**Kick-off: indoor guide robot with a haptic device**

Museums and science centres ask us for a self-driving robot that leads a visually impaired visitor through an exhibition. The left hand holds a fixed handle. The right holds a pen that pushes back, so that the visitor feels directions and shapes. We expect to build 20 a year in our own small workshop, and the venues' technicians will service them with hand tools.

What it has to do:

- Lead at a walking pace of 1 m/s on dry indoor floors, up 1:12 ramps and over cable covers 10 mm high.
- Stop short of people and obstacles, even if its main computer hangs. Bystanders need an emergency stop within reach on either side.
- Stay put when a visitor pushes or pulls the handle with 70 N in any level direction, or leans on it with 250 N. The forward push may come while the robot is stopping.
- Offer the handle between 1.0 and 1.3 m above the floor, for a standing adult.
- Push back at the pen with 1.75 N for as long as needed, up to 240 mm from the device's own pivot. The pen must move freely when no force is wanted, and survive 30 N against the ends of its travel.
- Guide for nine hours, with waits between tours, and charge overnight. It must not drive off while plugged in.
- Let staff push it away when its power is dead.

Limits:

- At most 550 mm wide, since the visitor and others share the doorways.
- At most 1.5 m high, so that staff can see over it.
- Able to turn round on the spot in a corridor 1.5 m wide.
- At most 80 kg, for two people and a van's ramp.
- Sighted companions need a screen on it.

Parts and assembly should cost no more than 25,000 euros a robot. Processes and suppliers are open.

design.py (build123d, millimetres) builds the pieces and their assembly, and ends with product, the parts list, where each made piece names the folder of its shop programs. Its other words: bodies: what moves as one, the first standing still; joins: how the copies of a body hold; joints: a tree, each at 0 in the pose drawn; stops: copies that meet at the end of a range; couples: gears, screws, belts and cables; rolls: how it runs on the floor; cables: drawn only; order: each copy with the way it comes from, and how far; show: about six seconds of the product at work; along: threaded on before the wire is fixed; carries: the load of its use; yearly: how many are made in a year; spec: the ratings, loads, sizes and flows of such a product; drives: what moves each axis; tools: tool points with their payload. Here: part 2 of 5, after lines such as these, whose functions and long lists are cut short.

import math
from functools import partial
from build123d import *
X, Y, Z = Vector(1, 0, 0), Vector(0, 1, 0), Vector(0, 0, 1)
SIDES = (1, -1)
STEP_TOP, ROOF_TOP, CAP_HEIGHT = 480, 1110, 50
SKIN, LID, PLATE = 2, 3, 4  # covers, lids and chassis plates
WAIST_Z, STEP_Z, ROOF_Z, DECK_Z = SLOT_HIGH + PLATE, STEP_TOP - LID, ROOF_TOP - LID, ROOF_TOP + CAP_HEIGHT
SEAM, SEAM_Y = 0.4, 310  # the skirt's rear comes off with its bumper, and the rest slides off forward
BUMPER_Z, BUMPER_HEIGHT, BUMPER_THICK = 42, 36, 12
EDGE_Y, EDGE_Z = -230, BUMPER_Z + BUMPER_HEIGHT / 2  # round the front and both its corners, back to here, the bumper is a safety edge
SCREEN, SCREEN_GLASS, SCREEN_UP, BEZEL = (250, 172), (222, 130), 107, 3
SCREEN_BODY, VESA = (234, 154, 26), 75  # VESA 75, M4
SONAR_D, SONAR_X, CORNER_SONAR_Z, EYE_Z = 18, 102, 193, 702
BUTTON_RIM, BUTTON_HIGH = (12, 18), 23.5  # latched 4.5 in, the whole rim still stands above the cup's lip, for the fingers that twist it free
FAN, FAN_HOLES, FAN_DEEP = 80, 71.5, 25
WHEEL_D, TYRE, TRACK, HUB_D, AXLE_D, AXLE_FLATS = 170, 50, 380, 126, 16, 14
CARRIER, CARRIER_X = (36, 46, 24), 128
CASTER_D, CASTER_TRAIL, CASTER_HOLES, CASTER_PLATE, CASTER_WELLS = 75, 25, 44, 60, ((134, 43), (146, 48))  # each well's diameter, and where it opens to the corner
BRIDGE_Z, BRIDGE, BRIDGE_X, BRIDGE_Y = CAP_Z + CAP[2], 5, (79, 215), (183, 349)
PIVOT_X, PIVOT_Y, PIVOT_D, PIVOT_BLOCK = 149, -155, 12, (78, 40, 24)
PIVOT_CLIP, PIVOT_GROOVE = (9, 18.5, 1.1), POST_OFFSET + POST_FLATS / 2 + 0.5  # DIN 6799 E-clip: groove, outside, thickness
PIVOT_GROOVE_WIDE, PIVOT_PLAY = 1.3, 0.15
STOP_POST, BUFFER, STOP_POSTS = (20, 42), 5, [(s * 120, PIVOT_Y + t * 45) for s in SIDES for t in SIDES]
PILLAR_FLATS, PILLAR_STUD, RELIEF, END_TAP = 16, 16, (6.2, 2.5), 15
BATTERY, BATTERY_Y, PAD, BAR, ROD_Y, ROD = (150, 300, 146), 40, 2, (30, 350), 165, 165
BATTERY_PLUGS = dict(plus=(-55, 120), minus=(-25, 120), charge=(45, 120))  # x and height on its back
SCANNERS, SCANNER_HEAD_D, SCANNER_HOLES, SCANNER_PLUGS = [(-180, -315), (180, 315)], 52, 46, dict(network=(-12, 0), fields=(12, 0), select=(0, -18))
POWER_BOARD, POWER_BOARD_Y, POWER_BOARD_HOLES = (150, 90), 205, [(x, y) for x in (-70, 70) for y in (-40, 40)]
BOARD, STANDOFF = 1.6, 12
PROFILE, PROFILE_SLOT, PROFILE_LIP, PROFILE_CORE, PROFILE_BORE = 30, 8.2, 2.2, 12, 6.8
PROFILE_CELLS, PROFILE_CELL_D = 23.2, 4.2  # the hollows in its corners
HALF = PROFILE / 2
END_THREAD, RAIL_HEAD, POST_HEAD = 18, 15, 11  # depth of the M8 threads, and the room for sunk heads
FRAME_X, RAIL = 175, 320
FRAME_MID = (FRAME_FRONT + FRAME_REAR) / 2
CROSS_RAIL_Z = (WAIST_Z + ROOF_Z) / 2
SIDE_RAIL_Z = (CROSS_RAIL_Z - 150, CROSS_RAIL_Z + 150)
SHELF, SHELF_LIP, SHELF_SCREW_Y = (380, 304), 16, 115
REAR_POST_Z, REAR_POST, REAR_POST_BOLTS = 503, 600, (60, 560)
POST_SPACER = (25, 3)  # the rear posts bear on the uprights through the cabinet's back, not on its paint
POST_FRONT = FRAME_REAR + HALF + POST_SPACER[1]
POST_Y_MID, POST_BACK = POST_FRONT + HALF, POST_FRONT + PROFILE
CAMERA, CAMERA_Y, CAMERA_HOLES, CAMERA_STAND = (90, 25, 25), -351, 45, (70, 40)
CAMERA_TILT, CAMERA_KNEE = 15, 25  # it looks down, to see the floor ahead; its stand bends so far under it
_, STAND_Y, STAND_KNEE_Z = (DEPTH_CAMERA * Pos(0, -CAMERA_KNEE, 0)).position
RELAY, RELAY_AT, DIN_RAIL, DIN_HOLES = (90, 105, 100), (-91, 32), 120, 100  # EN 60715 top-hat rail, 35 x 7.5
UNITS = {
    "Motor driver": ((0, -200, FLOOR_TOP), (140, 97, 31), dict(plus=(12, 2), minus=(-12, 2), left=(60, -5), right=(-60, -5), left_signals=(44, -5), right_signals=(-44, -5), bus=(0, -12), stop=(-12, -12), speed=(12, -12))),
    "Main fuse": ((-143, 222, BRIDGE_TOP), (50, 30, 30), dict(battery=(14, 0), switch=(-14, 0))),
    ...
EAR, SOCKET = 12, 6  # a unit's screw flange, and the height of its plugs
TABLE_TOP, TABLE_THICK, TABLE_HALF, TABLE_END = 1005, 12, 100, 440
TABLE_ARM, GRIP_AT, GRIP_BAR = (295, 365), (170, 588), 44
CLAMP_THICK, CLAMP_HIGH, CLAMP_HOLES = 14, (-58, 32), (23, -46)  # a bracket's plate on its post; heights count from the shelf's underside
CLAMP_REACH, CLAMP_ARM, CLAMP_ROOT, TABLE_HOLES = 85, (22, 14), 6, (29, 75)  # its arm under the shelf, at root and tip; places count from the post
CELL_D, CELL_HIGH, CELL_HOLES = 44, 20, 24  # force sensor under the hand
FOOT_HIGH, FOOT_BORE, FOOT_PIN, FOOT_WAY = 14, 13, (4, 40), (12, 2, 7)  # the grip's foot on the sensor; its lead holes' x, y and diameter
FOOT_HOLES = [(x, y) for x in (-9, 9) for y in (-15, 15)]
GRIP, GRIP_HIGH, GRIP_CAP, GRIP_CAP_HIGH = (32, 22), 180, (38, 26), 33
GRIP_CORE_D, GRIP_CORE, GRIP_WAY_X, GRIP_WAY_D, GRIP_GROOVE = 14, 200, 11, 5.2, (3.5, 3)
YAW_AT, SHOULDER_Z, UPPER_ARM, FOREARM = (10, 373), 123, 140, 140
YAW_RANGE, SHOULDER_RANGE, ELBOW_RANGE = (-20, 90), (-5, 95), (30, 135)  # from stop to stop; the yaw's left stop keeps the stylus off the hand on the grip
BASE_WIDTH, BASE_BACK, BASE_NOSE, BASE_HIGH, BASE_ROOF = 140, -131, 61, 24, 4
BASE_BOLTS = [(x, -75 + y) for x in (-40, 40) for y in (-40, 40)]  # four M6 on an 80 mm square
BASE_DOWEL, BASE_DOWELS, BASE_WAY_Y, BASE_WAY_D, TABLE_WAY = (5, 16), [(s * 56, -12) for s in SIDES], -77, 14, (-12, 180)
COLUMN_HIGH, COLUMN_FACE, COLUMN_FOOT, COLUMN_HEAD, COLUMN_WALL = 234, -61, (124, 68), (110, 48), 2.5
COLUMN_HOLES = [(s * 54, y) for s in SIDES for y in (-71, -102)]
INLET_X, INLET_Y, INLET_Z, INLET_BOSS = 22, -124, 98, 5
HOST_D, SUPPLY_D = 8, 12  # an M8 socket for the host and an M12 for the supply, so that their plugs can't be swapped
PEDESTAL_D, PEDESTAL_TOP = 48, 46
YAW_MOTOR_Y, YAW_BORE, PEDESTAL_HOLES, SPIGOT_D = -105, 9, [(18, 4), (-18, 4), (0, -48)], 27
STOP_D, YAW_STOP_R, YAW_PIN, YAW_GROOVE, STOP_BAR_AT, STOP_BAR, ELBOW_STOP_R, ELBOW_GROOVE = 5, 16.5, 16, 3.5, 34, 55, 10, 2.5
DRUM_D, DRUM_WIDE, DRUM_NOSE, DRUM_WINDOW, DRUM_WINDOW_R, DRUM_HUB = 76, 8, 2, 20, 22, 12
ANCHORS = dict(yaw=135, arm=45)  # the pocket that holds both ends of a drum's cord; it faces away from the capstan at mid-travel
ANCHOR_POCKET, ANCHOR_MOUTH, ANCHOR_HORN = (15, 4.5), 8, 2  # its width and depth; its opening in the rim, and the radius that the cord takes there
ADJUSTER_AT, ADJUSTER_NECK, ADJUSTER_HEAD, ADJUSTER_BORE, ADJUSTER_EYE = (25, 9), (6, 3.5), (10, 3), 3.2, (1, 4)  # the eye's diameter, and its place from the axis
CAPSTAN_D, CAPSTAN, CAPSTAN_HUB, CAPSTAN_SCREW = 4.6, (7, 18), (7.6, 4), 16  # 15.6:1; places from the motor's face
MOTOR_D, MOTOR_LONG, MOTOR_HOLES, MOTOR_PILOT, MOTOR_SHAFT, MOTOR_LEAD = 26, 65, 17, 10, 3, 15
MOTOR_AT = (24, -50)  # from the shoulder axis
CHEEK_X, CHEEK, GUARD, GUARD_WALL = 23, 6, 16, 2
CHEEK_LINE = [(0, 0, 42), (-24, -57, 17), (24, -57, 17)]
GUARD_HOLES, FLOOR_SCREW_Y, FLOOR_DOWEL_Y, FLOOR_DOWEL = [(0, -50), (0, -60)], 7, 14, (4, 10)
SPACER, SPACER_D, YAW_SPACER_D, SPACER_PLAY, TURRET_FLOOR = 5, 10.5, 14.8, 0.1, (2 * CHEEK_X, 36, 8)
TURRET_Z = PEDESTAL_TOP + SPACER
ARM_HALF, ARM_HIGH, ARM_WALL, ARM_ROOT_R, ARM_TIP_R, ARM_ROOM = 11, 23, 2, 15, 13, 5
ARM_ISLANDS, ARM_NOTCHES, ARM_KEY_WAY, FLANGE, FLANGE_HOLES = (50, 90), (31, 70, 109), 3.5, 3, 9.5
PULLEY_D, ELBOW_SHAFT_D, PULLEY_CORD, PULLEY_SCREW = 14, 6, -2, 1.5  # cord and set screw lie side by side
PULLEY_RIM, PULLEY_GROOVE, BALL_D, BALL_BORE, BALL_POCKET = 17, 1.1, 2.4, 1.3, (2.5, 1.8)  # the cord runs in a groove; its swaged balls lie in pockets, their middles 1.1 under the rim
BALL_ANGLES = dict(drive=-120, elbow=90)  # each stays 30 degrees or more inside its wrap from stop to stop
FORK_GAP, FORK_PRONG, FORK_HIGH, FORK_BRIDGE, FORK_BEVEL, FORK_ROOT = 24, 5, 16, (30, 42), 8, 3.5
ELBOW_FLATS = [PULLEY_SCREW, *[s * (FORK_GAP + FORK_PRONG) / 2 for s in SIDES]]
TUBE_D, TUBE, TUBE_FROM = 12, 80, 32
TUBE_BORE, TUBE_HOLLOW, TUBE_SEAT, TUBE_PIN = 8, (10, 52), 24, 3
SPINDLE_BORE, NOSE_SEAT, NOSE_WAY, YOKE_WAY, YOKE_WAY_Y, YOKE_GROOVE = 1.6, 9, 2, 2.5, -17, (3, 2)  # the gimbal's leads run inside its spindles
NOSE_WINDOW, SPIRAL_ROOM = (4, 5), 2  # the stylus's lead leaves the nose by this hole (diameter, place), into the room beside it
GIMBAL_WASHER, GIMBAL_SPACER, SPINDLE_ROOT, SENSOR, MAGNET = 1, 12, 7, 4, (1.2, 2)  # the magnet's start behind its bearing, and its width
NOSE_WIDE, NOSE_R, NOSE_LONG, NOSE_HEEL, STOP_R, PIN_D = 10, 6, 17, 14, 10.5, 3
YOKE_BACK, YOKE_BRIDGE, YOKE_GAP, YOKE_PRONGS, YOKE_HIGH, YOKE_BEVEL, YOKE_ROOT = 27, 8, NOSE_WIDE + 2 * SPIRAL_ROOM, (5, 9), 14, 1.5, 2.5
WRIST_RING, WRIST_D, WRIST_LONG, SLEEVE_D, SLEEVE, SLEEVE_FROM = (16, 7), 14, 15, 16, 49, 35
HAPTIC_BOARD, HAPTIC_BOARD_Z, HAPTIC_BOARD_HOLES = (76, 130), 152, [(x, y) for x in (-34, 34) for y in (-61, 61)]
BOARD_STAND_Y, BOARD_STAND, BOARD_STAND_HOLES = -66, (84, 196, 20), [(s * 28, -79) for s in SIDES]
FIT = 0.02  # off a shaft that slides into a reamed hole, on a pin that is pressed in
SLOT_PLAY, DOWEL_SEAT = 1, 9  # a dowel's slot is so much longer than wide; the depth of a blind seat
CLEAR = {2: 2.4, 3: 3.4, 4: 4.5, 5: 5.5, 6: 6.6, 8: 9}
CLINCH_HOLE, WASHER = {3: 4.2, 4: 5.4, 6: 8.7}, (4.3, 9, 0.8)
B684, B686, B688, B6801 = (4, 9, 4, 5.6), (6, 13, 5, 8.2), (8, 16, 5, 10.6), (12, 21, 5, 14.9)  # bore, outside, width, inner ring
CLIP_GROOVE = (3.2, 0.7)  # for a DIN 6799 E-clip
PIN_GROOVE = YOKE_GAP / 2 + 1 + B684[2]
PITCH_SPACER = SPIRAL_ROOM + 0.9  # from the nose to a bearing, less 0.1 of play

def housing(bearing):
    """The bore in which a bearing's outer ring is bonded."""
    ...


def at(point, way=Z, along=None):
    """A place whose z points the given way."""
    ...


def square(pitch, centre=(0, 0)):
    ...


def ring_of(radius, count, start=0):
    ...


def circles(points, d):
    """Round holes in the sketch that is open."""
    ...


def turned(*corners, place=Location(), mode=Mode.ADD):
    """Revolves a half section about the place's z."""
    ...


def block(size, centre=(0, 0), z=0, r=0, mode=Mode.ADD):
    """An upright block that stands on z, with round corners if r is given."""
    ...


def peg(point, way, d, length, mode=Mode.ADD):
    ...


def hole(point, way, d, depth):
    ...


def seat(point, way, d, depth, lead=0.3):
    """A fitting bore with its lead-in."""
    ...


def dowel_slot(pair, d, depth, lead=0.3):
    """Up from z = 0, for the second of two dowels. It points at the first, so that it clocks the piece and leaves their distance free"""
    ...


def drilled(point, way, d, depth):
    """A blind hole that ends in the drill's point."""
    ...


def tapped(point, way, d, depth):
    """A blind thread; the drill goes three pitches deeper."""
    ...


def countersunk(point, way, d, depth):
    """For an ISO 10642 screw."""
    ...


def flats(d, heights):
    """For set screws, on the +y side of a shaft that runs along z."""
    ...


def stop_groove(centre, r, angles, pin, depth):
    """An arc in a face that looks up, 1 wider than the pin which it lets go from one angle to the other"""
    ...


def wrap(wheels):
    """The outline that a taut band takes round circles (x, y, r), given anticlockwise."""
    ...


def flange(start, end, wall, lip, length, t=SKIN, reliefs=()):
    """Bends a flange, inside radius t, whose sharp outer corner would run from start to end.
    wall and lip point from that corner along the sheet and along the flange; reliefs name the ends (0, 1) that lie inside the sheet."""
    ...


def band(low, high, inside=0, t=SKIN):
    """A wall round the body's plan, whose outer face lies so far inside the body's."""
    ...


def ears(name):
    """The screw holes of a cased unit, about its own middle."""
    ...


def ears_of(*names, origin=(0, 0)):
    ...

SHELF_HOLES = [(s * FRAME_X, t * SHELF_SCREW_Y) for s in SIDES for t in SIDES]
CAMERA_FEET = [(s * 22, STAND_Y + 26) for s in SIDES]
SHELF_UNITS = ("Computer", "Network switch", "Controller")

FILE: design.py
def make_pivot_pin():
    r, root, wide = (PIVOT_D - PIVOT_PLAY) / 2, PIVOT_CLIP[0] / 2, PIVOT_GROOVE_WIDE
    half = [(r, PIVOT_GROOVE), (root, PIVOT_GROOVE), (root, PIVOT_GROOVE + wide), (r, PIVOT_GROOVE + wide), (r, PIVOT_GROOVE + wide + 2.5, 0.8), (0, PIVOT_GROOVE + wide + 2.5)]
    with BuildPart() as pin:
        turned(*[(u, -z, *c) for u, z, *c in half[::-1]], *half)
    return pin.part


def make_stop_post():
    d, high = STOP_POST
    with BuildPart() as post:
        turned((0, 0), (d / 2, 0, 0.5), (d / 2, high, 0.5), (0, high))
        tapped((0, 0, 0), Z, 6, END_TAP)
    return post.part


def make_buffer():
    with BuildPart() as buffer:
        peg((0, 0, 0), Z, STOP_POST[0], BUFFER)
    return buffer.part


# ---- Frame
def profile_outline():
    """The corners of the 30 x 30 section, anticlockwise."""
    mouth, lip, core = PROFILE_SLOT / 2, HALF - PROFILE_LIP, PROFILE_CORE / 2
    half = [(HALF, mouth), (lip, mouth), (lip, 8.2), (9.8, 8.2), (core, 4.4)]
    face = [(HALF, 1 - HALF), *[(u, -v) for u, v in half], *half[::-1], (HALF, HALF - 1)]
    return [p for c, s in ((1, 0), (0, 1), (-1, 0), (0, -1)) for p in [(u * c - v * s, u * s + v * c) for u, v in face]]


def profile(length, threads=True):
    with BuildSketch() as section:
        Polygon(*profile_outline(), align=None)
        Circle(PROFILE_BORE / 2, mode=Mode.SUBTRACT)
        circles(square(PROFILE_CELLS), PROFILE_CELL_D)
    extrude(section.sketch, length)
    if threads:
        hole((0, 0, 0), Z, 8, END_THREAD)
        hole((0, 0, length), -Z, 8, END_THREAD)


def sunk_bolt(z, way, d, head):
    """A bolt's hole across the profile, sunk to the slot's floor on the side that way points to."""
    hole(way * HALF + Z * z, -way, CLEAR[d], PROFILE)
    hole(way * HALF + Z * z, -way, head, HALF - PROFILE_CORE / 2)


def make_upright():
    """The rear left one. Its neighbours are the same piece, turned or stood on its head."""
    with BuildPart() as upright:
        profile(ROOF_Z - WAIST_Z)
        for z in SIDE_RAIL_Z:
            sunk_bolt(z - WAIST_Z, Y, 8, RAIL_HEAD)
        sunk_bolt(CROSS_RAIL_Z - WAIST_Z, X, 8, RAIL_HEAD)
    return upright.part


def make_rail():
    with BuildPart() as rail:
        profile(RAIL)
    return rail.part


def make_rear_post():
    with BuildPart() as post:
        profile(REAR_POST, threads=False)
        for z in REAR_POST_BOLTS:
            sunk_bolt(z, Y, 6, POST_HEAD)
    return post.part


def make_post_spacer():
    with BuildPart() as spacer:
        with BuildSketch():
            Circle(POST_SPACER[0] / 2)
            circles([(0, 0)], CLEAR[6])
        extrude(amount=POST_SPACER[1])
    return spacer.part


def make_shelf():
    """Both shelves have the holes for all units"""
    x, y = SHELF[0] / 2, SHELF[1] / 2
    with BuildPart() as shelf:
        with BuildSketch():
            Rectangle(*SHELF)
            circles(SHELF_HOLES, CLEAR[6])
            circles(ears_of(*SHELF_UNITS, origin=(0, FRAME_MID)), CLINCH_HOLE[4])
            with Locations((0, 95)), GridLocations(70, 0, 4, 1):  # for the cooling air
                RectangleRounded(50, 60, 10, mode=Mode.SUBTRACT)
        extrude(amount=SKIN)
        for s in SIDES:
            flange((-x, s * y, 0), (x, s * y, 0), Y * -s, Z, SHELF_LIP)
    return shelf.part


def make_camera_stand():
    """Its upright's face lies on y = 0, and its head leans forward with the depth camera"""
    (width, foot), tilt = CAMERA_STAND, math.radians(CAMERA_TILT)
    up, back, knee = Vector(-math.sin(tilt), math.cos(tilt)), Vector(math.cos(tilt), math.sin(tilt)), Vector(0, STAND_KNEE_Z - WAIST_Z)
    middle, edge, outer_knee = knee + up * CAMERA_KNEE, knee + up * (CAMERA_KNEE + 12), knee + Vector(1, math.tan(tilt / 2)) * SKIN
    with BuildPart() as stand:
        with BuildSketch(Plane.YZ.offset(-width / 2)) as section:
            Polygon((0, 0), (SKIN, 0), outer_knee, edge + back * SKIN, edge, knee, align=None)
            fillet(section.vertices().sort_by_distance(knee)[0], SKIN)
            fillet(section.vertices().sort_by_distance(outer_knee)[0], 2 * SKIN)
        extrude(amount=width)
        flange((-width / 2, 0, 0), (width / 2, 0, 0), Z, Y, foot)
        for s in SIDES:
            hole((s * CAMERA_HOLES / 2, middle.X, middle.Y), (0, back.X, back.Y), CLEAR[3], SKIN)
        for x, y in CAMERA_FEET:
            hole((x, y - STAND_Y, 0), Z, CLEAR[4], SKIN)
    return stand.part


# ---- Haptic shelf and grip
def make_haptic_shelf():
    """It lies on two brackets; the grip's bar runs straight back from the left one."""
    (arm_front, arm_back), (gx, gy), (hx, hy) = TABLE_ARM, GRIP_AT, YAW_AT
    outer, inner, root, tip = gx + GRIP_BAR / 2, gx - GRIP_BAR / 2, POST_BACK + CLAMP_THICK + CLAMP_ROOT, POST_BACK + CLAMP_REACH
    wing = [(TABLE_HALF, POST_FRONT), (TABLE_HALF, root), (outer, root)]
    with BuildPart() as shelf:
        with BuildSketch() as plan:
            Polygon(*[(-x, y) for x, y in wing[::-1]], *wing, (outer, gy + GRIP_BAR / 2), (inner, gy + GRIP_BAR / 2), (inner, arm_back), (TABLE_HALF - 10, arm_back),
                    (TABLE_HALF - 10, TABLE_END), (30 - TABLE_HALF, TABLE_END), (-TABLE_HALF, arm_front), (-outer, tip), align=None)
            fillet(plan.vertices().filter_by(lambda v: v.Y > root + 1), 15)
            fillet(plan.vertices().filter_by(lambda v: v.Y < root + 1), 6)
            with Locations((-TABLE_HALF - 5, (root + arm_front) / 2 - 10)):
                RectangleRounded(76, 44, 12, mode=Mode.SUBTRACT)
            circles([(s * FRAME_X, POST_BACK + y) for s in SIDES for y in TABLE_HOLES] + [(hx + x, hy + y) for x, y in BASE_BOLTS], CLEAR[6])
            circles([(hx + x, hy + y) for x, y in BASE_DOWELS], BASE_DOWEL[0])
            circles(square(CELL_HOLES, GRIP_AT), CLEAR[4])
            circles([GRIP_AT], 14)  # for leads and their plugs
            circles([TABLE_WAY], 20)
            circles([(hx + x, hy + y) for x, y in COLUMN_HOLES], TABLE_THICK)  # for the column's screws
        extrude(amount=TABLE_THICK)
    return shelf.part


def make_shelf_bracket():
    """Clamps on a post at the height that suits the user. x runs back from the post, y up from the shelf's underside."""
    (low, high), (root, tip) = CLAMP_HIGH, CLAMP_ARM
    with BuildPart() as bracket:
        with BuildSketch() as tee:
            Polygon((0, low), (CLAMP_THICK, low), (CLAMP_THICK, -root), (CLAMP_REACH, -tip), (CLAMP_REACH, 0), (CLAMP_THICK, 0), (CLAMP_THICK, high), (0, high), align=None)
            fillet(tee.vertices().filter_by(lambda v: 0 < v.X < CLAMP_REACH - 1 and low + 1 < v.Y < high - 1), CLAMP_ROOT)
            fillet(tee.vertices().filter_by(lambda v: v.X > CLAMP_REACH - 1 or v.X > 1 and not low + 1 < v.Y < high - 1), 2)
        extrude(amount=PROFILE)
        for y in CLAMP_HOLES:
            hole((0, y, HALF), X, CLEAR[6], CLAMP_THICK)
        for x in TABLE_HOLES:
            hole((x, 0, HALF), -Y, 6, root)
    return bracket.part


def make_grip_foot():
    """Screwed to the force sensor; the core is bonded in it, and pinned against the hand's twist"""
    x, y, d = FOOT_WAY
    with BuildPart() as foot:
        turned((FOOT_BORE / 2, 0), (CELL_D / 2, 0, 0.5), (CELL_D / 2, FOOT_HIGH, 0.5), (FOOT_BORE / 2, FOOT_HIGH, 0.3))
        for u, v in FOOT_HOLES:
            hole((u, v, 0), Z, CLEAR[4], FOOT_HIGH)
        for s in SIDES:
            hole((s * x, y, 0), Z, d, FOOT_HIGH)
        hole((0, CELL_D / 2, FOOT_HIGH / 2), -Y, FOOT_PIN[0], CELL_D)
    return foot.part


def make_grip_core():
    r, spigot = GRIP_CORE_D / 2, (FOOT_BORE - FIT) / 2
    with BuildPart() as core:
        turned((0, 0), (spigot, 0, 0.5), (spigot, FOOT_HIGH), (r, FOOT_HIGH), (r, GRIP_CORE, 1), (0, GRIP_CORE))
        hole((0, r, FOOT_HIGH / 2), -Y, FOOT_PIN[0], GRIP_CORE_D)
    return core.part


def make_grip_sleeve():
    with BuildPart() as sleeve:
        with BuildSketch():
            SlotOverall(*GRIP)
            Circle(GRIP_CORE_D / 2 + 0.1, mode=Mode.SUBTRACT)
            circles([(s * GRIP_WAY_X, 0) for s in SIDES], GRIP_WAY_D)  # for vibrators and touch sensor
            circles([(s * GRIP_WAY_X, GRIP_GROOVE[0]) for s in SIDES], GRIP_GROOVE[1])  # the upper units' leads pass the lower units here
        extrude(amount=GRIP_HIGH - FOOT_HIGH)
    return sleeve.part


def make_grip_cap():
    with BuildPart() as cap:
        with BuildSketch():
            SlotOverall(*GRIP_CAP)
        extrude(amount=GRIP_CAP_HIGH)
        fillet(cap.edges().group_by(Axis.Z)[-1], 7)
        fillet(cap.edges().group_by(Axis.Z)[0], 1.5)
        seat((0, 0, 0), Z, GRIP_CORE_D + 0.2, GRIP_CORE - GRIP_HIGH + 1, 0.5)
    return cap.part


# ---- Haptic device: base, column and turret
POCKET = BASE_HIGH - BASE_ROOF


def make_haptic_base():
    r, back = BASE_WIDTH / 2, 12
    with BuildPart() as base:
        with BuildSketch():
            add(wrap([(0, BASE_NOSE - r, r), (back - r, BASE_BACK + back, back), (r - back, BASE_BACK + back, back)]))
        extrude(amount=BASE_HIGH)
        with BuildSketch():  # room for the yaw drum, its cord and the leads
            add(wrap([(0, 0, DRUM_D / 2 + 3), (0, YAW_MOTOR_Y, 15)]))
        extrude(amount=POCKET, mode=Mode.SUBTRACT)
        seat((0, 0, BASE_HIGH), -Z, SPIGOT_D, BASE_ROOF)
        seat((0, YAW_MOTOR_Y, BASE_HIGH), -Z, MOTOR_PILOT, BASE_ROOF)
        for s in SIDES:
            hole((s * MOTOR_HOLES / 2, YAW_MOTOR_Y, BASE_HIGH), -Z, CLEAR[2], BASE_ROOF)
        hole((0, BASE_WAY_Y, BASE_HIGH), -Z, BASE_WAY_D, BASE_ROOF)
        for x, y in PEDESTAL_HOLES:
            countersunk((x, y, POCKET), Z, 3, BASE_ROOF)
        for x, y in BOARD_STAND_HOLES:
            tapped((x, y, BASE_HIGH), -Z, 3, 8)
        for x, y in BASE_BOLTS:
            tapped((x, y, 0), Z, 6, END_TAP)
        seat((*BASE_DOWELS[0], 0), Z, BASE_DOWEL[0], DOWEL_SEAT)
        drilled((*BASE_DOWELS[0], 0), Z, BASE_DOWEL[0] - 0.2, DOWEL_SEAT)  # the point of the drill before the reamer
        dowel_slot(BASE_DOWELS, BASE_DOWEL[0] + FIT, DOWEL_SEAT)
        for x, y in COLUMN_HOLES:
            hole((x, y, 0), Z, CLEAR[3], BASE_HIGH)
            hole((x, y, 0), Z, 6.5, BASE_HIGH - 6)
    return base.part


def make_pedestal():
    """Holds the two yaw bearings and ends the yaw's travel; it stands on z = 0, and its spigot enters the base."""
    top = PEDESTAL_TOP - BASE_HIGH
    with BuildPart() as pedestal:
        with BuildSketch():
            Circle(PEDESTAL_D / 2)
            Rectangle(PEDESTAL_D, -COLUMN_FACE - 0.5, align=(Align.CENTER, Align.MAX))
        extrude(amount=top)
        peg((0, 0, 0), -Z, SPIGOT_D - 0.05, BASE_ROOF)
        hole((0, 0, top), -Z, B6801[1] - 2, top + BASE_ROOF)
        seat((0, 0, top), -Z, housing(B6801), B6801[2])
        seat((0, 0, -BASE_ROOF), Z, housing(B6801), B6801[2])
        stop_groove((0, 0, top), YAW_STOP_R, YAW_RANGE, STOP_D, YAW_GROOVE)
        for x, y in PEDESTAL_HOLES:
            tapped((x, y, 0), Z, 3, 8)
    return pedestal.part


def column_body(wall):
    """The column's outside, or with a wall, the room inside it."""
    rows = [(0, *COLUMN_FOOT), (COLUMN_HIGH - wall, *COLUMN_HEAD)]
    with BuildPart() as body:
        for z, width, depth in rows:
            with BuildSketch(Plane.XY.offset(z)), Locations((0, COLUMN_FACE - depth / 2)):
                RectangleRounded(width - 2 * wall, depth - 2 * wall, 9 - wall)
        loft(ruled=True)
        fillet(body.edges().group_by(Axis.Z)[-1], 6 - wall)
    return body.part


def make_column():
    """Its sockets' leads plug in at the board's top, while it is held just above the board; then it is lowered over board and yaw motor."""
    outside, room = column_body(0), column_body(COLUMN_WALL)
    with BuildPart() as column:
        add(outside)
        add(room, mode=Mode.SUBTRACT)
        for x, y in COLUMN_HOLES:  # bosses for inserts
            block((12, 10, 12), (x + math.copysign(0.5, x), y), r=3)
            hole((x, y, 0), Z, 4, 8)
        for s, d in zip(SIDES, (HOST_D, SUPPLY_D)):
            peg((s * INLET_X, INLET_Y, INLET_Z - BASE_HIGH), Y, d + 8, INLET_BOSS)
            hole((s * INLET_X, INLET_Y, INLET_Z - BASE_HIGH), Y, d + 0.3, INLET_BOSS)
    return column.part


def make_board_stand():
    """Carries the haptic board in the column"""
    width, high, foot = BOARD_STAND
    with BuildPart() as stand:
        with BuildSketch(Plane.XZ):
            Rectangle(width, high, align=(Align.CENTER, Align.MIN))
            circles([(x, HAPTIC_BOARD_Z - BASE_HIGH + y) for x, y in HAPTIC_BOARD_HOLES], CLINCH_HOLE[3])
            with Locations((0, HAPTIC_BOARD_Z - BASE_HIGH)):
                RectangleRounded(50, 100, 8, mode=Mode.SUBTRACT)
            RectangleRounded(28, 40, 6, mode=Mode.SUBTRACT)
        extrude(amount=SKIN)
        for s in SIDES:
            flange((s * 14, 0, 0), (s * width / 2, 0, 0), Z, -Y, foot)
        for x, y in BOARD_STAND_HOLES:
            hole((x, y - BOARD_STAND_Y, 0), Z, CLEAR[3], SKIN)
    return stand.part


def anchors(angle):
    """The two places, side by side on the floor of a drum's pocket, where the cord's adjusters stand."""
    return [Rot(0, 0, angle) * Pos(ADJUSTER_AT[0], s * ADJUSTER_AT[1], DRUM_NOSE + DRUM_WIDE - ANCHOR_POCKET[1]) for s in SIDES]


def drum_wheel(bore, nose, angle):
    """Its nose bears on a bearing's inner ring. The cord's ends are laid in from the open face, round the two horns of the pocket's mouth.
    That leaves 248 degrees of travel to the arm's drums, and 208 to the yaw's"""
    r, top, mid, (wide, deep), (x, y) = DRUM_D / 2, DRUM_NOSE + DRUM_WIDE, DRUM_NOSE + DRUM_WIDE / 2, ANCHOR_POCKET, ADJUSTER_AT
    with BuildSketch() as land:
        Circle(r)
        with Locations((x, 0)):
            SlotCenterToCenter(2 * y, wide, rotation=90, mode=Mode.SUBTRACT)
            Rectangle(r, ANCHOR_MOUTH, align=(Align.MIN, Align.CENTER), mode=Mode.SUBTRACT)
        fillet(land.vertices().filter_by(lambda v: abs(abs(v.Y) - ANCHOR_MOUTH / 2) < 0.01), ANCHOR_HORN)
    with BuildPart() as drum:
        turned((bore / 2, 0, 0.3), (nose / 2, 0), (nose / 2, DRUM_NOSE), (r, DRUM_NOSE, 0.3), (r, top, 0.3), (bore / 2, top))
        with BuildSketch(Plane(Rot(0, 0, angle) * Pos(0, 0, top))):
            with Locations((x, 0)):
                Rectangle(2 * wide, 2 * (y + wide))
            add(land.sketch, mode=Mode.SUBTRACT)
        extrude(amount=-deep, mode=Mode.SUBTRACT)
        for u, v in ring_of(DRUM_WINDOW_R, 4, angle)[1:]:
            hole((u, v, DRUM_NOSE), Z, DRUM_WINDOW, DRUM_WIDE)
        hole((0, r, mid), -Y, CLEAR[4], r - DRUM_HUB)
        hole((0, r, mid), -Y, 4, r)
        for place in anchors(angle):
            hole(place.position, -Z, 3, DRUM_WIDE - deep)
    return drum.part


def make_drum():
    return drum_wheel(B688[0], SPACER_D, ANCHORS["arm"])


def make_yaw_drum():
    return drum_wheel(B6801[0], YAW_SPACER_D, ANCHORS["yaw"])


def make_adjuster():
    """A winding peg. The cord's bare end is threaded through its eye, and gets its stop sleeve after that. With the screw nipped, a 10 mm socket
    winds the cord on the neck to 25 N; the screw then clamps the peg with 0.5 N m, against 0.16 from the cord at the motor's peak"""
    (neck_d, neck), (across, head), (eye_d, eye) = ADJUSTER_NECK, ADJUSTER_HEAD, ADJUSTER_EYE
    with BuildPart() as adjuster:
        peg((0, 0, 0), Z, neck_d, neck)
        hexagon(across, neck, head)
        hole((0, 0, 0), Z, ADJUSTER_BORE, neck + head)
        hole((eye, 0, neck), Z, eye_d, head)
    return adjuster.part


def make_capstan():
    """Retaining compound and a set screw hold it on the motor's shaft"""
    bore, long, (hub_d, hub) = (MOTOR_SHAFT + FIT) / 2, CAPSTAN[1] - CAPSTAN[0], CAPSTAN_HUB
    with BuildPart() as capstan:
        turned((bore, 0), (CAPSTAN_D / 2, 0, 0.2), (CAPSTAN_D / 2, long - hub), (hub_d / 2, long - hub), (hub_d / 2, long, 0.3), (bore, long))
        hole((hub_d / 2, 0, CAPSTAN_SCREW - CAPSTAN[0]), -X, 2, hub_d / 2)
    return capstan.part


YAW_SHAFT_Z = POCKET - DRUM_NOSE - DRUM_WIDE
YAW_SHAFT = TURRET_Z + TURRET_FLOOR[2] - YAW_SHAFT_Z
YAW_FLATS = [DRUM_WIDE / 2, YAW_SHAFT - TURRET_FLOOR[2] / 2]


def make_yaw_shaft():
    """Hollow, for the turret's leads"""
    r = (B6801[0] - FIT) / 2
    with BuildPart() as shaft:
        turned((YAW_BORE / 2, 0), (r, 0, 0.3), (r, YAW_SHAFT, 0.3), (YAW_BORE / 2, YAW_SHAFT))
        flats(B6801[0], YAW_FLATS)
    return shaft.part


def spacer_ring(shaft, d, length, chamfer=0.2):
    """Bears on a bearing's inner ring only"""
    bore, edge = (shaft + SPACER_PLAY) / 2, [chamfer] * bool(chamfer)
    with BuildPart() as ring:
        turned((bore, 0), (d / 2, 0, *edge), (d / 2, length, *edge), (bore, length))
    return ring.part


def make_spacer():
    return spacer_ring(B6801[0], YAW_SPACER_D, SPACER)


def make_arm_spacer():
    return spacer_ring(B688[0], SPACER_D, CHEEK_X - ARM_ROOM - B688[2])


def make_gimbal_spacer():
    return spacer_ring(B684[0], B684[3], GIMBAL_SPACER, 0)


def make_gimbal_washer():
    return spacer_ring(B684[0], B684[3], GIMBAL_WASHER, 0)


def make_pitch_spacer():
    return spacer_ring(B684[0], B684[3], PITCH_SPACER, 0)

def make_turret_floor():
    """Each dowel hole is reamed right through, so that both cheeks sit alike and the shoulder's bearings stay in line"""
    width, length, high = TURRET_FLOOR
    with BuildPart() as floor:
        block(TURRET_FLOOR, r=1)
        seat((0, 0, high), -Z, B6801[0], high)
        hole((0, length / 2, high / 2), -Y, CLEAR[4], length / 2 - DRUM_HUB + 0.5)
        hole((0, length / 2, high / 2), -Y, 4, length / 2)
        hole((YAW_STOP_R, 0, 0), Z, STOP_D, high)
        for t in SIDES:
            hole((width / 2, t * FLOOR_DOWEL_Y, high / 2), -X, FLOOR_DOWEL[0], width)
            for s in SIDES:
                tapped((s * width / 2, t * FLOOR_SCREW_Y, high / 2), X * -s, 3, 8)
    return floor.part


FLOOR_SCREW_DROP = TURRET_Z + TURRET_FLOOR[2] / 2 - SHOULDER_Z
CHEEK_DOWEL_AT = [(s * FLOOR_DOWEL_Y, FLOOR_SCREW_DROP) for s in SIDES]
STOP_BARS = [tuple(Vector(STOP_BAR_AT, s * (ARM_HIGH + STOP_D) / 2).rotate(Axis.Z, angle))[:2] for s, angle in zip((-1, 1), SHOULDER_RANGE)]


def make_cheek():
    """Its inner face lies on z = 0. It carries one motor, and the other's tail passes through it."""
    u, v = MOTOR_AT
    with BuildPart() as cheek:
        with BuildSketch():
            add(wrap(CHEEK_LINE))
            circles([(-u, v)], MOTOR_D + 2)
            circles([(u + s * MOTOR_HOLES / 2, v) for s in SIDES], CLEAR[2])
            circles(GUARD_HOLES, 3)
            circles([(0, 0)], B688[1] - 2)
        extrude(amount=CHEEK)
        seat((0, 0, 0), Z, housing(B688), B688[2])
        seat((u, v, 0), Z, MOTOR_PILOT, CHEEK)
        seat((*CHEEK_DOWEL_AT[1], 0), Z, FLOOR_DOWEL[0], CHEEK)
        dowel_slot(CHEEK_DOWEL_AT[::-1], FLOOR_DOWEL[0] + FIT, CHEEK)
        for s in SIDES:
            countersunk((s * FLOOR_SCREW_Y, FLOOR_SCREW_DROP, CHEEK), -Z, 3, CHEEK)
            for x, y in STOP_BARS:  # the shoulder's stops lie captive between the cheeks
                hole((s * x, y, 0), Z, STOP_D + 0.1, STOP_BAR / 2 - CHEEK_X + 0.1)
    return cheek.part


def make_guard():
    """Covers a drum, its cord and capstan."""
    with BuildPart() as guard:
        with BuildSketch():
            add(wrap(CHEEK_LINE))
        extrude(amount=GUARD)
        fillet(guard.edges().group_by(Axis.Z)[-1], 4)
        with BuildSketch():
            add(wrap([(x, y, r - GUARD_WALL) for x, y, r in CHEEK_LINE]))
        room = extrude(amount=GUARD - GUARD_WALL, mode=Mode.PRIVATE)
        add(room.fillet(4 - GUARD_WALL, room.edges().group_by(Axis.Z)[-1]), mode=Mode.SUBTRACT)
        for x, y in GUARD_HOLES:
            peg((x, y, 0), Z, 7, GUARD - 1)
            countersunk((x, y, GUARD), -Z, 3, GUARD)
        hole((0, 0, GUARD), -Z, 26, 0.5)  # the hub's boss line
    return guard.part


# ---- Haptic device: arm
STUB = CHEEK_X + B688[2] + DRUM_NOSE + DRUM_WIDE  # the shoulder shafts end flush with their drums
DRUM_FLAT = STUB - DRUM_WIDE / 2


def make_shoulder_shaft():
    """Its flange, on z = 0, is screwed to the upper arm"""
    gap, long, pilot, boss = CHEEK_X - ARM_HALF, STUB - ARM_HALF, B684[1] / 2, SPACER_D / 2
    with BuildPart() as shaft:
        turned((0, -1), (pilot, -1, 0.3), (pilot, 0), (14, 0), (14, FLANGE), (boss, FLANGE), (boss, gap), (4 - FIT / 2, gap), (4 - FIT / 2, long, 0.3), (0, long))
        flats(B688[0], [DRUM_FLAT - ARM_HALF])
        for x, y in ring_of(FLANGE_HOLES, 3, 180):
            countersunk((x, y, FLANGE), -Z, 3, FLANGE)
    return shaft.part


def pulley_rim(z):
    """The corners of a pulley's rim from below, with the cord's groove at that height."""
    rim, root, low, high = PULLEY_RIM / 2, PULLEY_D / 2, z - PULLEY_GROOVE / 2, z + PULLEY_GROOVE / 2
    return [(rim, -4, 0.3), (rim, low), (root, low), (root, high), (rim, high), (rim, 4, 0.3)]


def ball_pocket(angle, z):
    """The pocket's mouth in a pulley's rim; its z points to the axis. Its walls take the ball's pull both ways, and the wrap holds the ball down."""
    return Rot(0, 0, angle) * at((PULLEY_RIM / 2, 0, z), -X)


DRIVE_POCKET, ELBOW_POCKET = ball_pocket(BALL_ANGLES["drive"], -PULLEY_CORD), ball_pocket(BALL_ANGLES["elbow"], PULLEY_CORD)


def make_drive_shaft():
    """Brings the elbow drum's torque into the arm. Its pulley lies about z = 0, and its tip runs in the arm's far half"""
    tip, boss = -ARM_ROOM - B684[2], SPACER_D / 2
    with BuildPart() as shaft:
        turned((0, tip), (2 - FIT / 2, tip, 0.3), (2 - FIT / 2, -ARM_ROOM), (2.8, -ARM_ROOM), (2.8, -4), *pulley_rim(-PULLEY_CORD), (boss, 4), (boss, ARM_ROOM), (4 - FIT / 2, ARM_ROOM), (4 - FIT / 2, STUB, 0.3), (0, STUB))
        flats(B688[0], [DRUM_FLAT])
        drilled(DRIVE_POCKET.position, Plane(DRIVE_POCKET).z_dir, *BALL_POCKET)
    return shaft.part


def arm_half(down):
    """What both halves of the upper arm share: the split face on z = 0, the shoulder at the origin, the elbow along x. down is the sign of y that the elbow bends to."""
    inner = ARM_HIGH / 2 - ARM_WALL
    with BuildSketch() as outline:
        Circle(ARM_ROOT_R)
        Rectangle(UPPER_ARM, ARM_HIGH, align=(Align.MIN, Align.CENTER))
        with Locations((UPPER_ARM, 0)):
            Circle(ARM_TIP_R)
        fillet(outline.vertices().filter_by(lambda v: abs(abs(v.Y) - ARM_HIGH / 2) < 0.01), 20)
    extrude(outline.sketch, ARM_HALF)
    for length, depth in ((UPPER_ARM + 2 * inner, ARM_ROOM), (UPPER_ARM - 36, ARM_HALF - ARM_WALL)):
        with BuildSketch() as room:
            with Locations((UPPER_ARM / 2, 0)):
                SlotOverall(length, 2 * inner)
            if depth == ARM_ROOM:
                Circle(ARM_ROOT_R - 3)
            with Locations(*[(x, 0) for x in ARM_ISLANDS]):
                SlotOverall(16, 8, mode=Mode.SUBTRACT)
        extrude(room.sketch, depth, mode=Mode.SUBTRACT)
    seat((UPPER_ARM, 0, ARM_ROOM), Z, housing(B686), B686[2])
    hole((UPPER_ARM, 0, 0), Z, B686[1] - 2, ARM_HALF)
    block((8, 6, ARM_KEY_WAY), (UPPER_ARM + ARM_TIP_R - 1, 0), mode=Mode.SUBTRACT)  # a key reaches the pulley's set screw here
    stop_groove((UPPER_ARM, 0, ARM_HALF), ELBOW_STOP_R, sorted(down * angle for angle in ELBOW_RANGE), 3, ELBOW_GROOVE)
    for x in ARM_ISLANDS:
        drilled((x + 4, 0, 0), Z, 2, 6.5)


def make_upper_arm():
    with BuildPart() as arm:
        arm_half(-1)
        seat((0, 0, ARM_ROOM), Z, housing(B684), ARM_HALF - ARM_ROOM)
        for x, y in ring_of(FLANGE_HOLES, 3, 180) + [(x - 4, 0) for x in ARM_ISLANDS]:
            hole((x, y, 0), Z, 3, ARM_HALF)
    return arm.part


def make_arm_cover():
    with BuildPart() as cover:
        arm_half(1)
        seat((0, 0, ARM_ROOM), Z, housing(B688), B688[2])
        hole((0, 0, 0), Z, B688[1] - 2, ARM_HALF)
        for x in ARM_ISLANDS:
            countersunk((x - 4, 0, ARM_HALF), -Z, 3, ARM_HALF)
        for x in ARM_NOTCHES:  # the gimbal lead's way in and out, and between them the way to the cord's turnbuckle
            block((10, 2 * ARM_WALL + 2, ARM_HALF - ARM_WALL), (x, ARM_HIGH / 2 - 1), mode=Mode.SUBTRACT)
    return cover.part


def make_elbow_pulley():
    r, bore = PULLEY_RIM / 2, ELBOW_SHAFT_D / 2
    with BuildPart() as pulley:
        turned((bore, -ARM_ROOM), (4.1, -ARM_ROOM), (4.1, -4), *pulley_rim(PULLEY_CORD), (4.1, 4), (4.1, ARM_ROOM), (bore, ARM_ROOM, 0.3))
        hole((0, r, PULLEY_SCREW), -Y, 3, r)
        drilled(ELBOW_POCKET.position, Plane(ELBOW_POCKET).z_dir, *BALL_POCKET)
    return pulley.part


def make_elbow_shaft():
    r, end = (ELBOW_SHAFT_D - FIT) / 2, FORK_GAP / 2 + FORK_PRONG
    with BuildPart() as shaft:
        turned((0, -end), (r, -end, 0.3), (r, end, 0.3), (0, end))
        flats(ELBOW_SHAFT_D, ELBOW_FLATS)
    return shaft.part


def prong(x, thick, high, length):
    """One prong of a fork, round about the x axis, and reaching so far along y."""
    with BuildSketch(Plane.YZ.offset(x)) as outline:
        Circle(high / 2)
        with Locations((length / 2, 0)):
            Rectangle(abs(length), high)
    extrude(outline.sketch, thick)


def make_elbow_fork():
    """The elbow's axis is x; the forearm runs along y."""
    outer, (near, far) = FORK_GAP / 2 + FORK_PRONG, FORK_BRIDGE
    with BuildPart() as fork:
        prong(-outer, 2 * outer, FORK_HIGH, far)
        chamfer(fork.edges().filter_by(Axis.Z).group_by(Axis.Y)[-1], FORK_BEVEL)
        block((FORK_GAP, 2 * near, FORK_HIGH), z=-FORK_HIGH / 2, r=FORK_ROOT, mode=Mode.SUBTRACT)
        hole((-outer, 0, 0), X, ELBOW_SHAFT_D, 2 * outer)
        hole((-outer, ELBOW_STOP_R, 0), X, 3, 2 * outer)  # for the stop screws
        seat((0, far, 0), -Y, TUBE_D, far - TUBE_FROM)
        hole((0, far, 0), -Y, TUBE_BORE, far - near)
        for s in SIDES:
            hole((s * (outer - FORK_PRONG / 2), 0, FORK_HIGH / 2), -Z, 3, FORK_HIGH / 2)
    return fork.part


def make_gimbal_tube():
    """The forearm, and the stylus's barrel. The mouth on z = 0 takes the angle sensor and two bearings."""
    r, bore, mouth, (ring_d, ring) = TUBE_D / 2 - 0.02, TUBE_BORE / 2, housing(B684) / 2, WRIST_RING
    with BuildPart() as tube:
        turned((mouth, 0, 0.3), (ring_d / 2, 0, 0.3), (ring_d / 2, ring), (WRIST_D / 2, ring + 1), (WRIST_D / 2, WRIST_LONG), (r, WRIST_LONG + 3), (r, TUBE, 0.3), (bore, TUBE), (bore, TUBE_SEAT), (mouth, TUBE_SEAT))
        drilled((0, 0, TUBE), -Z, *TUBE_HOLLOW)
        hole((ring_d / 2, 0, TUBE_PIN), -X, PIN_D, ring_d / 2)  # for the stop pin
    return tube.part


SPINDLE_GROOVE = GIMBAL_WASHER + 2 * B684[2] + GIMBAL_SPACER


def make_gimbal_spindle():
    """Below z = 0 it is bonded into yoke or nose"""
    r, groove, root, wide, end = (B684[0] - FIT) / 2, SPINDLE_GROOVE, CLIP_GROOVE[0] / 2, CLIP_GROOVE[1], SPINDLE_GROOVE + sum(MAGNET)
    with BuildPart() as spindle:
        turned((SPINDLE_BORE / 2, -SPINDLE_ROOT), (r, -SPINDLE_ROOT, 0.3), (r, groove), (root, groove), (root, groove + wide), (r, groove + wide), (r, end, 0.3), (SPINDLE_BORE / 2, end))
    return spindle.part


def make_yoke():
    """The wrist's pitch axis is x; its bridge lies toward the elbow, along -y. The thicker prong holds the angle sensor."""
    left, right = YOKE_GAP / 2 + YOKE_PRONGS[0], YOKE_GAP / 2 + YOKE_PRONGS[1]
    with BuildPart() as yoke:
        prong(-right, left + right, YOKE_HIGH, -YOKE_BACK)
        chamfer(yoke.edges().filter_by(Axis.Z).group_by(Axis.Y)[0], YOKE_BEVEL)
        block((YOKE_GAP, 2 * (YOKE_BACK - YOKE_BRIDGE), YOKE_HIGH), z=-YOKE_HIGH / 2, r=YOKE_ROOT, mode=Mode.SUBTRACT)
        hole((-right, 0, 0), X, B684[1] - 1.5, left + right)
        seat((left, 0, 0), -X, housing(B684), YOKE_PRONGS[0] - 1)
        seat((-right, 0, 0), X, housing(B684), YOKE_PRONGS[1] - 1)
        hole((0, -YOKE_BACK, 0), Y, 4, YOKE_BRIDGE)
        drilled((-STOP_R, -YOKE_BACK, 0), Y, PIN_D, 7)
        hole((-right, YOKE_WAY_Y, 0), X, YOKE_WAY, YOKE_PRONGS[1] + YOKE_ROOT)
        with BuildSketch(Plane.YZ.offset(-right)), Locations((YOKE_WAY_Y / 2, 0)):  # silicone holds the leads in this groove
            SlotCenterToCenter(-YOKE_WAY_Y, YOKE_GROOVE[0])
        extrude(amount=YOKE_GROOVE[1], mode=Mode.SUBTRACT)
    return yoke.part


def make_pitch_pin():
    """E-clips in its grooves bear on the inner rings"""
    groove, r, root, wide = PIN_GROOVE, 2 - FIT / 4, CLIP_GROOVE[0] / 2, CLIP_GROOVE[1]
    with BuildPart() as pin:
        turned((0, -groove - sum(MAGNET)), (r, -groove - sum(MAGNET), 0.3), (r, -groove - wide), (root, -groove - wide), (root, -groove), (r, -groove),
               (r, groove), (root, groove), (root, groove + wide), (r, groove + wide), (r, groove + 2, 0.3), (0, groove + 2))
    return pin.part


def make_stylus_nose():
    """Turns with the pitch pin, along z; the stylus runs along x."""
    with BuildPart() as nose:
        with BuildSketch():
            Circle(NOSE_R)
            Polygon((0, NOSE_R), (0, -NOSE_R), (NOSE_LONG - 9, -NOSE_HEEL), (NOSE_LONG, -NOSE_HEEL), (NOSE_LONG, NOSE_R), align=None)
        extrude(amount=NOSE_WIDE)
        seat((0, 0, NOSE_WIDE), -Z, 4, NOSE_WIDE)
        hole((0, NOSE_R, NOSE_WIDE / 2), -Y, 3, NOSE_R)
        drilled((NOSE_LONG, 0, NOSE_WIDE / 2), -X, 4, NOSE_SEAT)
        hole((NOSE_WINDOW[1], 0, 0), Z, NOSE_WINDOW[0], NOSE_WIDE)
        hole((NOSE_LONG, 0, NOSE_WIDE / 2), -X, NOSE_WAY, NOSE_LONG - NOSE_WINDOW[1])
        drilled((NOSE_LONG, -STOP_R, NOSE_WIDE / 2), -X, PIN_D, 7)
    return nose.part


def make_stylus_sleeve():
    r, bore = SLEEVE_D / 2, TUBE_D / 2 + 0.1
    with BuildPart() as sleeve:
        turned((bore, 0), (r, 0, 0.8), (r, SLEEVE), (0, SLEEVE), (0, TUBE - SLEEVE_FROM), (bore, TUBE - SLEEVE_FROM))
        fillet(sleeve.edges().filter_by(GeomType.CIRCLE).group_by(Axis.Z)[-1], 4)
    return sleeve.part


# ---- Boards, drawn bare
def bare_board(size, holes):
    with BuildSketch() as outline:
        RectangleRounded(*size, 2)
        circles(holes, 3.2)
    extrude(outline.sketch, BOARD)


def make_power_board():
    with BuildPart() as board:
        bare_board(POWER_BOARD, POWER_BOARD_HOLES)
    return board.part


def make_haptic_board():
    with BuildPart() as board:
        bare_board(HAPTIC_BOARD, HAPTIC_BOARD_HOLES)
    return board.part


# ---- Standard parts
HEADS = {"ISO4762": {2: (3.8, 2), 3: (5.5, 3), 4: (7, 4), 6: (10, 6)}, "ISO7380": {3: (5.7, 1.65), 4: (7.6, 2.2), 5: (9.5, 2.75), 6: (10.5, 3.3), 8: (14, 4.4)}}
KEYS = {"ISO4762": {2: 1.5, 3: 2.5, 4: 3, 6: 5}, "ISO7380": {3: 2, 4: 2.5, 5: 3, 6: 4, 8: 5}, "ISO10642": {3: 2}, "ISO4026": {2: 0.9, 3: 1.5, 4: 2}}


def hexagon(flats, z, high, mode=Mode.ADD):
    with BuildSketch(Plane.XY.offset(z)) as outline:
        RegularPolygon(flats / 2, 6, major_radius=False)
    extrude(outline.sketch, high, mode=mode)


def make_screw(name):
    """A socket screw by its name, such as ISO7380 M4x8."""
    standard, size = name.split(" M")
    d, length = map(int, size.split("x"))
    head, high = HEADS.get(standard, {}).get(d, (d, 0))
    top = {
        "ISO4762": [(d / 2, 0), (head / 2, 0), (head / 2, high, d / 10), (0, high)],
        "ISO7380": [(d / 2, 0), (head / 2, 0), (head / 2, 0.15 * high), (0.45 * head, 0.4 * high), (0.34 * head, 0.75 * high), (0.2 * head, high), (0, high)],
        "ISO10642": [(d / 2, -0.62 * d), (1.12 * d, 0), (0, 0)],
        "ISO4026": [(d / 2, 0), (0, 0)],
    }[standard]
    with BuildPart() as screw:
        turned((0, -length), (d / 2, -length, min(0.12 * d, 0.6)), *top)
        hexagon(KEYS[standard][d], high, -0.55 * high or -0.45 * d, Mode.SUBTRACT)
    return screw.part


def make_ring(bore, outside, width):
    """A bearing's ring or a standoff."""
    with BuildPart() as ring:
        turned((bore / 2, 0), (outside / 2, 0), (outside / 2, width), (bore / 2, width))
    return ring.part


def make_inner_ring(bearing):
    return make_ring(bearing[0], bearing[3], bearing[2])


def make_outer_ring(bearing):
    return make_ring(bearing[3] + 0.1, bearing[1], bearing[2])


def make_insert(d, length):
    with BuildPart() as insert:
        turned((d / 2, -length), (d / 2 + 0.5, -length), (d / 2 + 0.5, 0), (d / 2, 0))
    return insert.part


def make_clinch_nut(d):
    shank, (body, high) = CLINCH_HOLE[d] / 2, {4: (3.95, 2), 6: (5.5, 4)}[d]
    with BuildPart() as nut:
        turned((d / 2, -0.9), (shank, -0.9), (shank, 0), (body, 0), (body, high), (d / 2, high))
    return nut.part


def make_lock_nut():
    with BuildPart() as nut:
        hexagon(10, 0, 5.2)
        turned((0, 5.2), (4.7, 5.2), (4, 7), (0, 7))
        hole((0, 0, 0), Z, 6, 7)
    return nut.part


def make_rod():
    with BuildPart() as rod:
        turned((0, -ROD), (3, -ROD, 0.6), (3, 0), (0, 0))
    return rod.part


def make_thin_nut(d, flats, high):
    with BuildPart() as nut:
        hexagon(flats, 0, high)
        hole((0, 0, 0), Z, d, high)
    return nut.part


def make_dowel(d, length):
    with BuildPart() as dowel:
        turned((0, 0), (d / 2, 0, 0.2), (d / 2, length, 0.2), (0, length))
    return dowel.part


def make_clip(groove=3.2, outside=7, thick=0.6):
    with BuildPart() as clip:
        turned((groove / 2, 0), (outside / 2, 0), (outside / 2, thick), (groove / 2, thick))
        block((outside, 0.85 * groove, thick), (outside / 2, 0), mode=Mode.SUBTRACT)
    return clip.part


def make_thumb_screw():
    with BuildPart() as screw:
        turned((0, -10), (3, -10, 0.6), (3, 0), (6, 0), (6, 10), (12, 10, 0.5), (12, 15, 0.5), (0, 15))
    return screw.part


def make_gland():
    with BuildPart() as gland:
        turned((3.5, -8), (8, -8), (8, 0), (7.6, 0), (7.6, 5.5), (10.6, 5.5), (10.6, 19), (10, 20.1), (7.6, 25), (3.5, 25))
        hexagon(19, 0, 3.5)
        hole((0, 0, 0), Z, 7, 4)
    return gland.part


def make_slot_nut():
    """It lies along x, and its shoulders bear under the slot's lips at z = 0."""
    with BuildPart() as nut:
        block((16, 13, 4.3), z=-4.3)
        block((16, 7.8, 1.5))
        hole((0, 0, 1.5), -Z, 6, 6)
    return nut.part


def make_post_cap():
    with BuildPart() as cap:
        block((PROFILE, PROFILE, 8), r=2)
        fillet(cap.edges().group_by(Axis.Z)[-1], 1.5)
        peg((0, 0, 0), -Z, PROFILE_BORE + 0.09, 8)
    return cap.part


def make_deck_post():
    with BuildPart() as post:
        hexagon(8, 0, CAP_HEIGHT)
        hole((0, 0, 0), Z, 5, 10)
        hole((0, 0, CAP_HEIGHT), -Z, 5, 10)
    return post.part


def make_grommet(d):
    r = d / 2
    with BuildPart() as grommet:
        turned((2.5, -SKIN - 1.5), (r + 0.7, -SKIN - 1.5, 0.6), (r + 0.7, -SKIN), (r, -SKIN), (r, 0), (r + 2, 0), (r + 2, 2, 0.8), (2.5, 2))
    return grommet.part


def make_panel_nut():
    with BuildPart() as nut:
        turned((11, 0), (14.5, 0), (14.5, 5, 0.5), (11, 5))
    return nut.part


def make_lidar_screw():
    with BuildPart() as screw:
        turned((0, -12.7), (3.175, -12.7, 0.6), (3.175, 0), (4.75, 0), (4.75, 6.35, 0.5), (0, 6.35))
        hexagon(4.76, 6.35, -3.5, Mode.SUBTRACT)
    return screw.part


# ---- Bought units: wheels and casters
AXLE_END, AXLE_SHOULDER = CARRIER_X - CARRIER[0] / 2 - 2 - TRACK / 2, CARRIER_X + CARRIER[0] / 2 - TRACK / 2


def make_hub_stator():
    """Axle, brake housing and winding; z points out of the robot."""
    r, side = AXLE_D / 2, -TYRE / 2
    with BuildPart() as stator:
        turned((0, AXLE_END), (r, AXLE_END, 0.5), (r, side - 13), (35, side - 13, 2), (35, side - 1), (r, side - 1), (r, -14), (54, -14), (54, 14), (r, 14), (r, 21), (0, 21))
        for s in SIDES:
            block((AXLE_D, 4, AXLE_SHOULDER - AXLE_END), (0, s * (AXLE_FLATS / 2 + 2)), AXLE_END, mode=Mode.SUBTRACT)
    return stator.part


def make_hub_rotor():
    r, bore, side = HUB_D / 2, AXLE_D / 2 + 0.05, TYRE / 2
    with BuildPart() as rotor:
        turned((bore, -side), (r - 12, -side), (r, 3 - side), (r, side - 3), (r - 12, side), (0, side), (0, 22), (bore, 22), (bore, 15), (55, 15), (55, -15), (bore, -15))
    return rotor.part


def make_tyre():
    with BuildPart() as tyre:
        turned((HUB_D / 2, -TYRE / 2), (WHEEL_D / 2, -TYRE / 2), (WHEEL_D / 2, TYRE / 2), (HUB_D / 2, TYRE / 2))
        fillet(tyre.edges().filter_by(GeomType.CIRCLE).group_by(SortBy.RADIUS)[-1], 10)
    return tyre.part


def make_caster_plate():
    with BuildPart() as plate:
        block((CASTER_PLATE, CASTER_PLATE, 3), z=-3, r=6)
        turned((0, -16), (7, -16), (7, -14.1), (5, -14.1), (5, -9), (22, -9, 2), (22, -3), (0, -3))
        for x, y in square(CASTER_HOLES):
            hole((x, y, 0), -Z, CLEAR[6], 3)
    return plate.part


def make_caster_fork():
    axle = CASTER_D / 2 - BRIDGE_Z
    with BuildPart() as fork:
        turned((5.05, -14), (22, -14), (22, -9.1), (5.05, -9.1))
        for x in (-16, 13.5):
            with BuildSketch(Plane.YZ.offset(x)):
                add(wrap([(-11, -14, 3), (CASTER_TRAIL, axle, 10), (11, -14, 3)]))
            extrude(amount=2.5)
        peg((-18, CASTER_TRAIL, axle), X, 8, 36)
    return fork.part


def make_caster_wheel():
    with BuildPart() as wheel:
        turned((4.05, -13), (12, -13), (14, -9), (26, -9), (28, -12.5), (CASTER_D / 2, -12.5, 3), (CASTER_D / 2, 12.5, 3), (28, 12.5), (26, 9), (14, 9), (12, 13), (4.05, 13))
    return wheel.part


# ---- Bought units: electrics. The small blocks on them are their plugs.
RELAY_INPUTS = (
    "front select", "spare", "drive stop", "edge",
    "spare 2", "front right", "front scanner", "speed",
    "spare 3", "rear select", "rear scanner", "front left",
    "floor", "reset", "haptic", "status",
    "charger", "rear right", "rear left", "coil",
    "precharge", "mirror", "release", "supply",
)
RELAY_PLUGS = dict(zip(RELAY_INPUTS, [(22 * (column - 1.5), 17 * (row - 2.5)) for row in range(6) for column in range(4)]))
SCREEN_PLUGS = dict(left=(50, -64), right=(-50, -64), video=(-83, -64), supply=(80, -64))


def make_unit(name):
    """A cased unit with a screw flange at each end"""
    _, (width, length, high), plugs = UNITS[name]
    with BuildPart() as unit:
        block((width, length, high), r=3)
        block((width + 2 * EAR, length, SKIN), r=3)
        for x, y in ears(name):
            hole((x, y, 0), Z, CLEAR[4], SKIN)
        for plug in plugs.values():
            block((10, 10, SOCKET), plug, high, 1)
        free = max(y for _, y in plugs.values()) + 10, min(y for _, y in plugs.values()) - 10
        low, top = max([(free[0], length / 2 - 4), (4 - length / 2, free[1])], key=lambda span: span[1] - span[0])
        if top - low > 20:  # cooling fins
            for k in range(int(width / 10) - 1):
                block((4, top - low, 4), (10 * k + 10 - width / 2, (low + top) / 2), high - 4, mode=Mode.SUBTRACT)
    return unit.part


def make_battery():
    with BuildPart() as battery:
        block(BATTERY, r=5)
        for x, z in BATTERY_PLUGS.values():
            peg((x, BATTERY[1] / 2, z), Y, 14, SOCKET)
    return battery.part


def make_din_rail():
    with BuildPart() as rail:
        with BuildSketch(Plane.YZ.offset(-DIN_RAIL / 2)):
            half = [(13.5, 0), (13.5, 6.5), (17.5, 6.5), (17.5, 7.5), (12.5, 7.5), (12.5, 1)]
            Polygon(*half, *[(-y, z) for y, z in half[::-1]], align=None)
        extrude(amount=DIN_RAIL)
        for s in SIDES:
            hole((s * DIN_HOLES / 2, 0, 0), Z, CLEAR[4], 1)
    return rail.part


def make_safety_relay():
    with BuildPart() as relay:
        block(RELAY, z=4, r=2)
        block((RELAY[0], 35, 1), z=6.5, mode=Mode.SUBTRACT)
        block((RELAY[0], 33.6, 2.5), z=4, mode=Mode.SUBTRACT)
        for plug in RELAY_PLUGS.values():
            block((14, 12, SOCKET), plug, RELAY[2] + 4, 1)
    return relay.part


def make_fan():
    with BuildPart() as fan:
        block((FAN, FAN, FAN_DEEP), r=4)
        with BuildSketch():
            Circle(FAN / 2 - 2)
            Circle(16, mode=Mode.SUBTRACT)
            with PolarLocations(27, 7):
                Rectangle(28, 5, rotation=25, mode=Mode.SUBTRACT)
        extrude(amount=FAN_DEEP, mode=Mode.SUBTRACT)
        for x, y in square(FAN_HOLES):
            hole((x, y, 0), Z, 4, 10)
    return fan.part


def make_scanner():
    """Its body hangs under z = 0, and its head stands in the slot."""
    with BuildPart() as scanner:
        block((60, 60, 45), z=-45, r=10)
        turned((0, 0), (SCANNER_HEAD_D / 2, 0), (SCANNER_HEAD_D / 2, 41, 2), (0, 41))
        for x, y in SCANNER_PLUGS.values():
            peg((x, y, -45), -Z, 14, SOCKET)
        for x, y in square(SCANNER_HOLES):
            hole((x, y, 0), -Z, 3, 7)
    return scanner.part


def make_sonar():
    with BuildPart() as sonar:
        turned((0, -20), (SONAR_D / 2 - 0.1, -20, 1), (SONAR_D / 2 - 0.1, 0), (11, 0), (11, 1.5, 0.7), (7.5, 1.5), (7.5, 1), (0, 1))
    return sonar.part


def make_eye():
    with BuildPart() as eye:
        turned((0, -24), (SONAR_D / 2 - 0.1, -24, 1), (SONAR_D / 2 - 0.1, 0), (11, 0), (11, 2, 0.7), (6, 2), (4, 0), (0, 0.8))
    return eye.part


def make_depth_camera():
    """Its back lies on z = 0."""
    with BuildPart() as camera:
        with BuildSketch():
            SlotOverall(*CAMERA[:2])
        extrude(amount=CAMERA[2])
        peg((-CAMERA[0] / 2 + 2, 0, 12), -X, 9, SOCKET + 2)
        for x in (-30, -8, 20, 33):
            hole((x, 0, CAMERA[2]), -Z, 9, 1)
        for s in SIDES:
            hole((s * CAMERA_HOLES / 2, 0, 0), Z, 3, 5)
    return camera.part


def make_screen():
    deep = SCREEN_BODY[2]
    with BuildPart() as screen:
        block((*SCREEN, BEZEL), r=5)
        block(SCREEN_BODY, z=-deep, r=3)
        block((*SCREEN_GLASS, 2), z=BEZEL - 2, mode=Mode.SUBTRACT)
        for x, y in square(VESA):
            hole((x, y, -deep), Z, 4, 8)
        for plug in SCREEN_PLUGS.values():
            block((14, 10, SOCKET), plug, -deep - SOCKET, 1)
    return screen.part


def make_slab(size, r=0):
    """The screen's glass, a speaker or the adapter."""
    with BuildPart() as slab:
        block(size, r=r)
    return slab.part


def make_safety_edge():
    """A soft profile with its switching strip, bent round the skirt; its inside is left undrawn."""
    with BuildPart() as edge:
        band(BUMPER_Z, BUMPER_Z + BUMPER_HEIGHT, -BUMPER_THICK, BUMPER_THICK)
        split(bisect_by=Plane((0, EDGE_Y - SEAM / 2, 0), X, -Y))
    return edge.part


def barrel():
    """What a 22 mm panel unit has behind its panel."""
    turned((0, -45), (10, -45, 1), (10, -14), (11, -14), (11, 0), (0, 0))


def make_stop_button():
    low, high = BUTTON_RIM
    with BuildPart() as button:
        turned((0, 0), (14.5, 0), (14.5, 6), (10, 6), (10, low), (20, low), (20, high), (17, 21), (9, 23), (0, BUTTON_HIGH))
        barrel()
    return button.part


def make_reset_button():
    with BuildPart() as button:
        turned((0, 0), (14.5, 0), (14.5, 8, 1), (11.5, 8), (11.5, 10, 1), (0, 10))
        barrel()
    return button.part


def make_brake_release():
    with BuildPart() as release:
        turned((0, 0), (16, 0), (16, 10, 1), (0, 10))
        block((14, 70, 12), (0, -20), 10, 5)
        barrel()
    return release.part
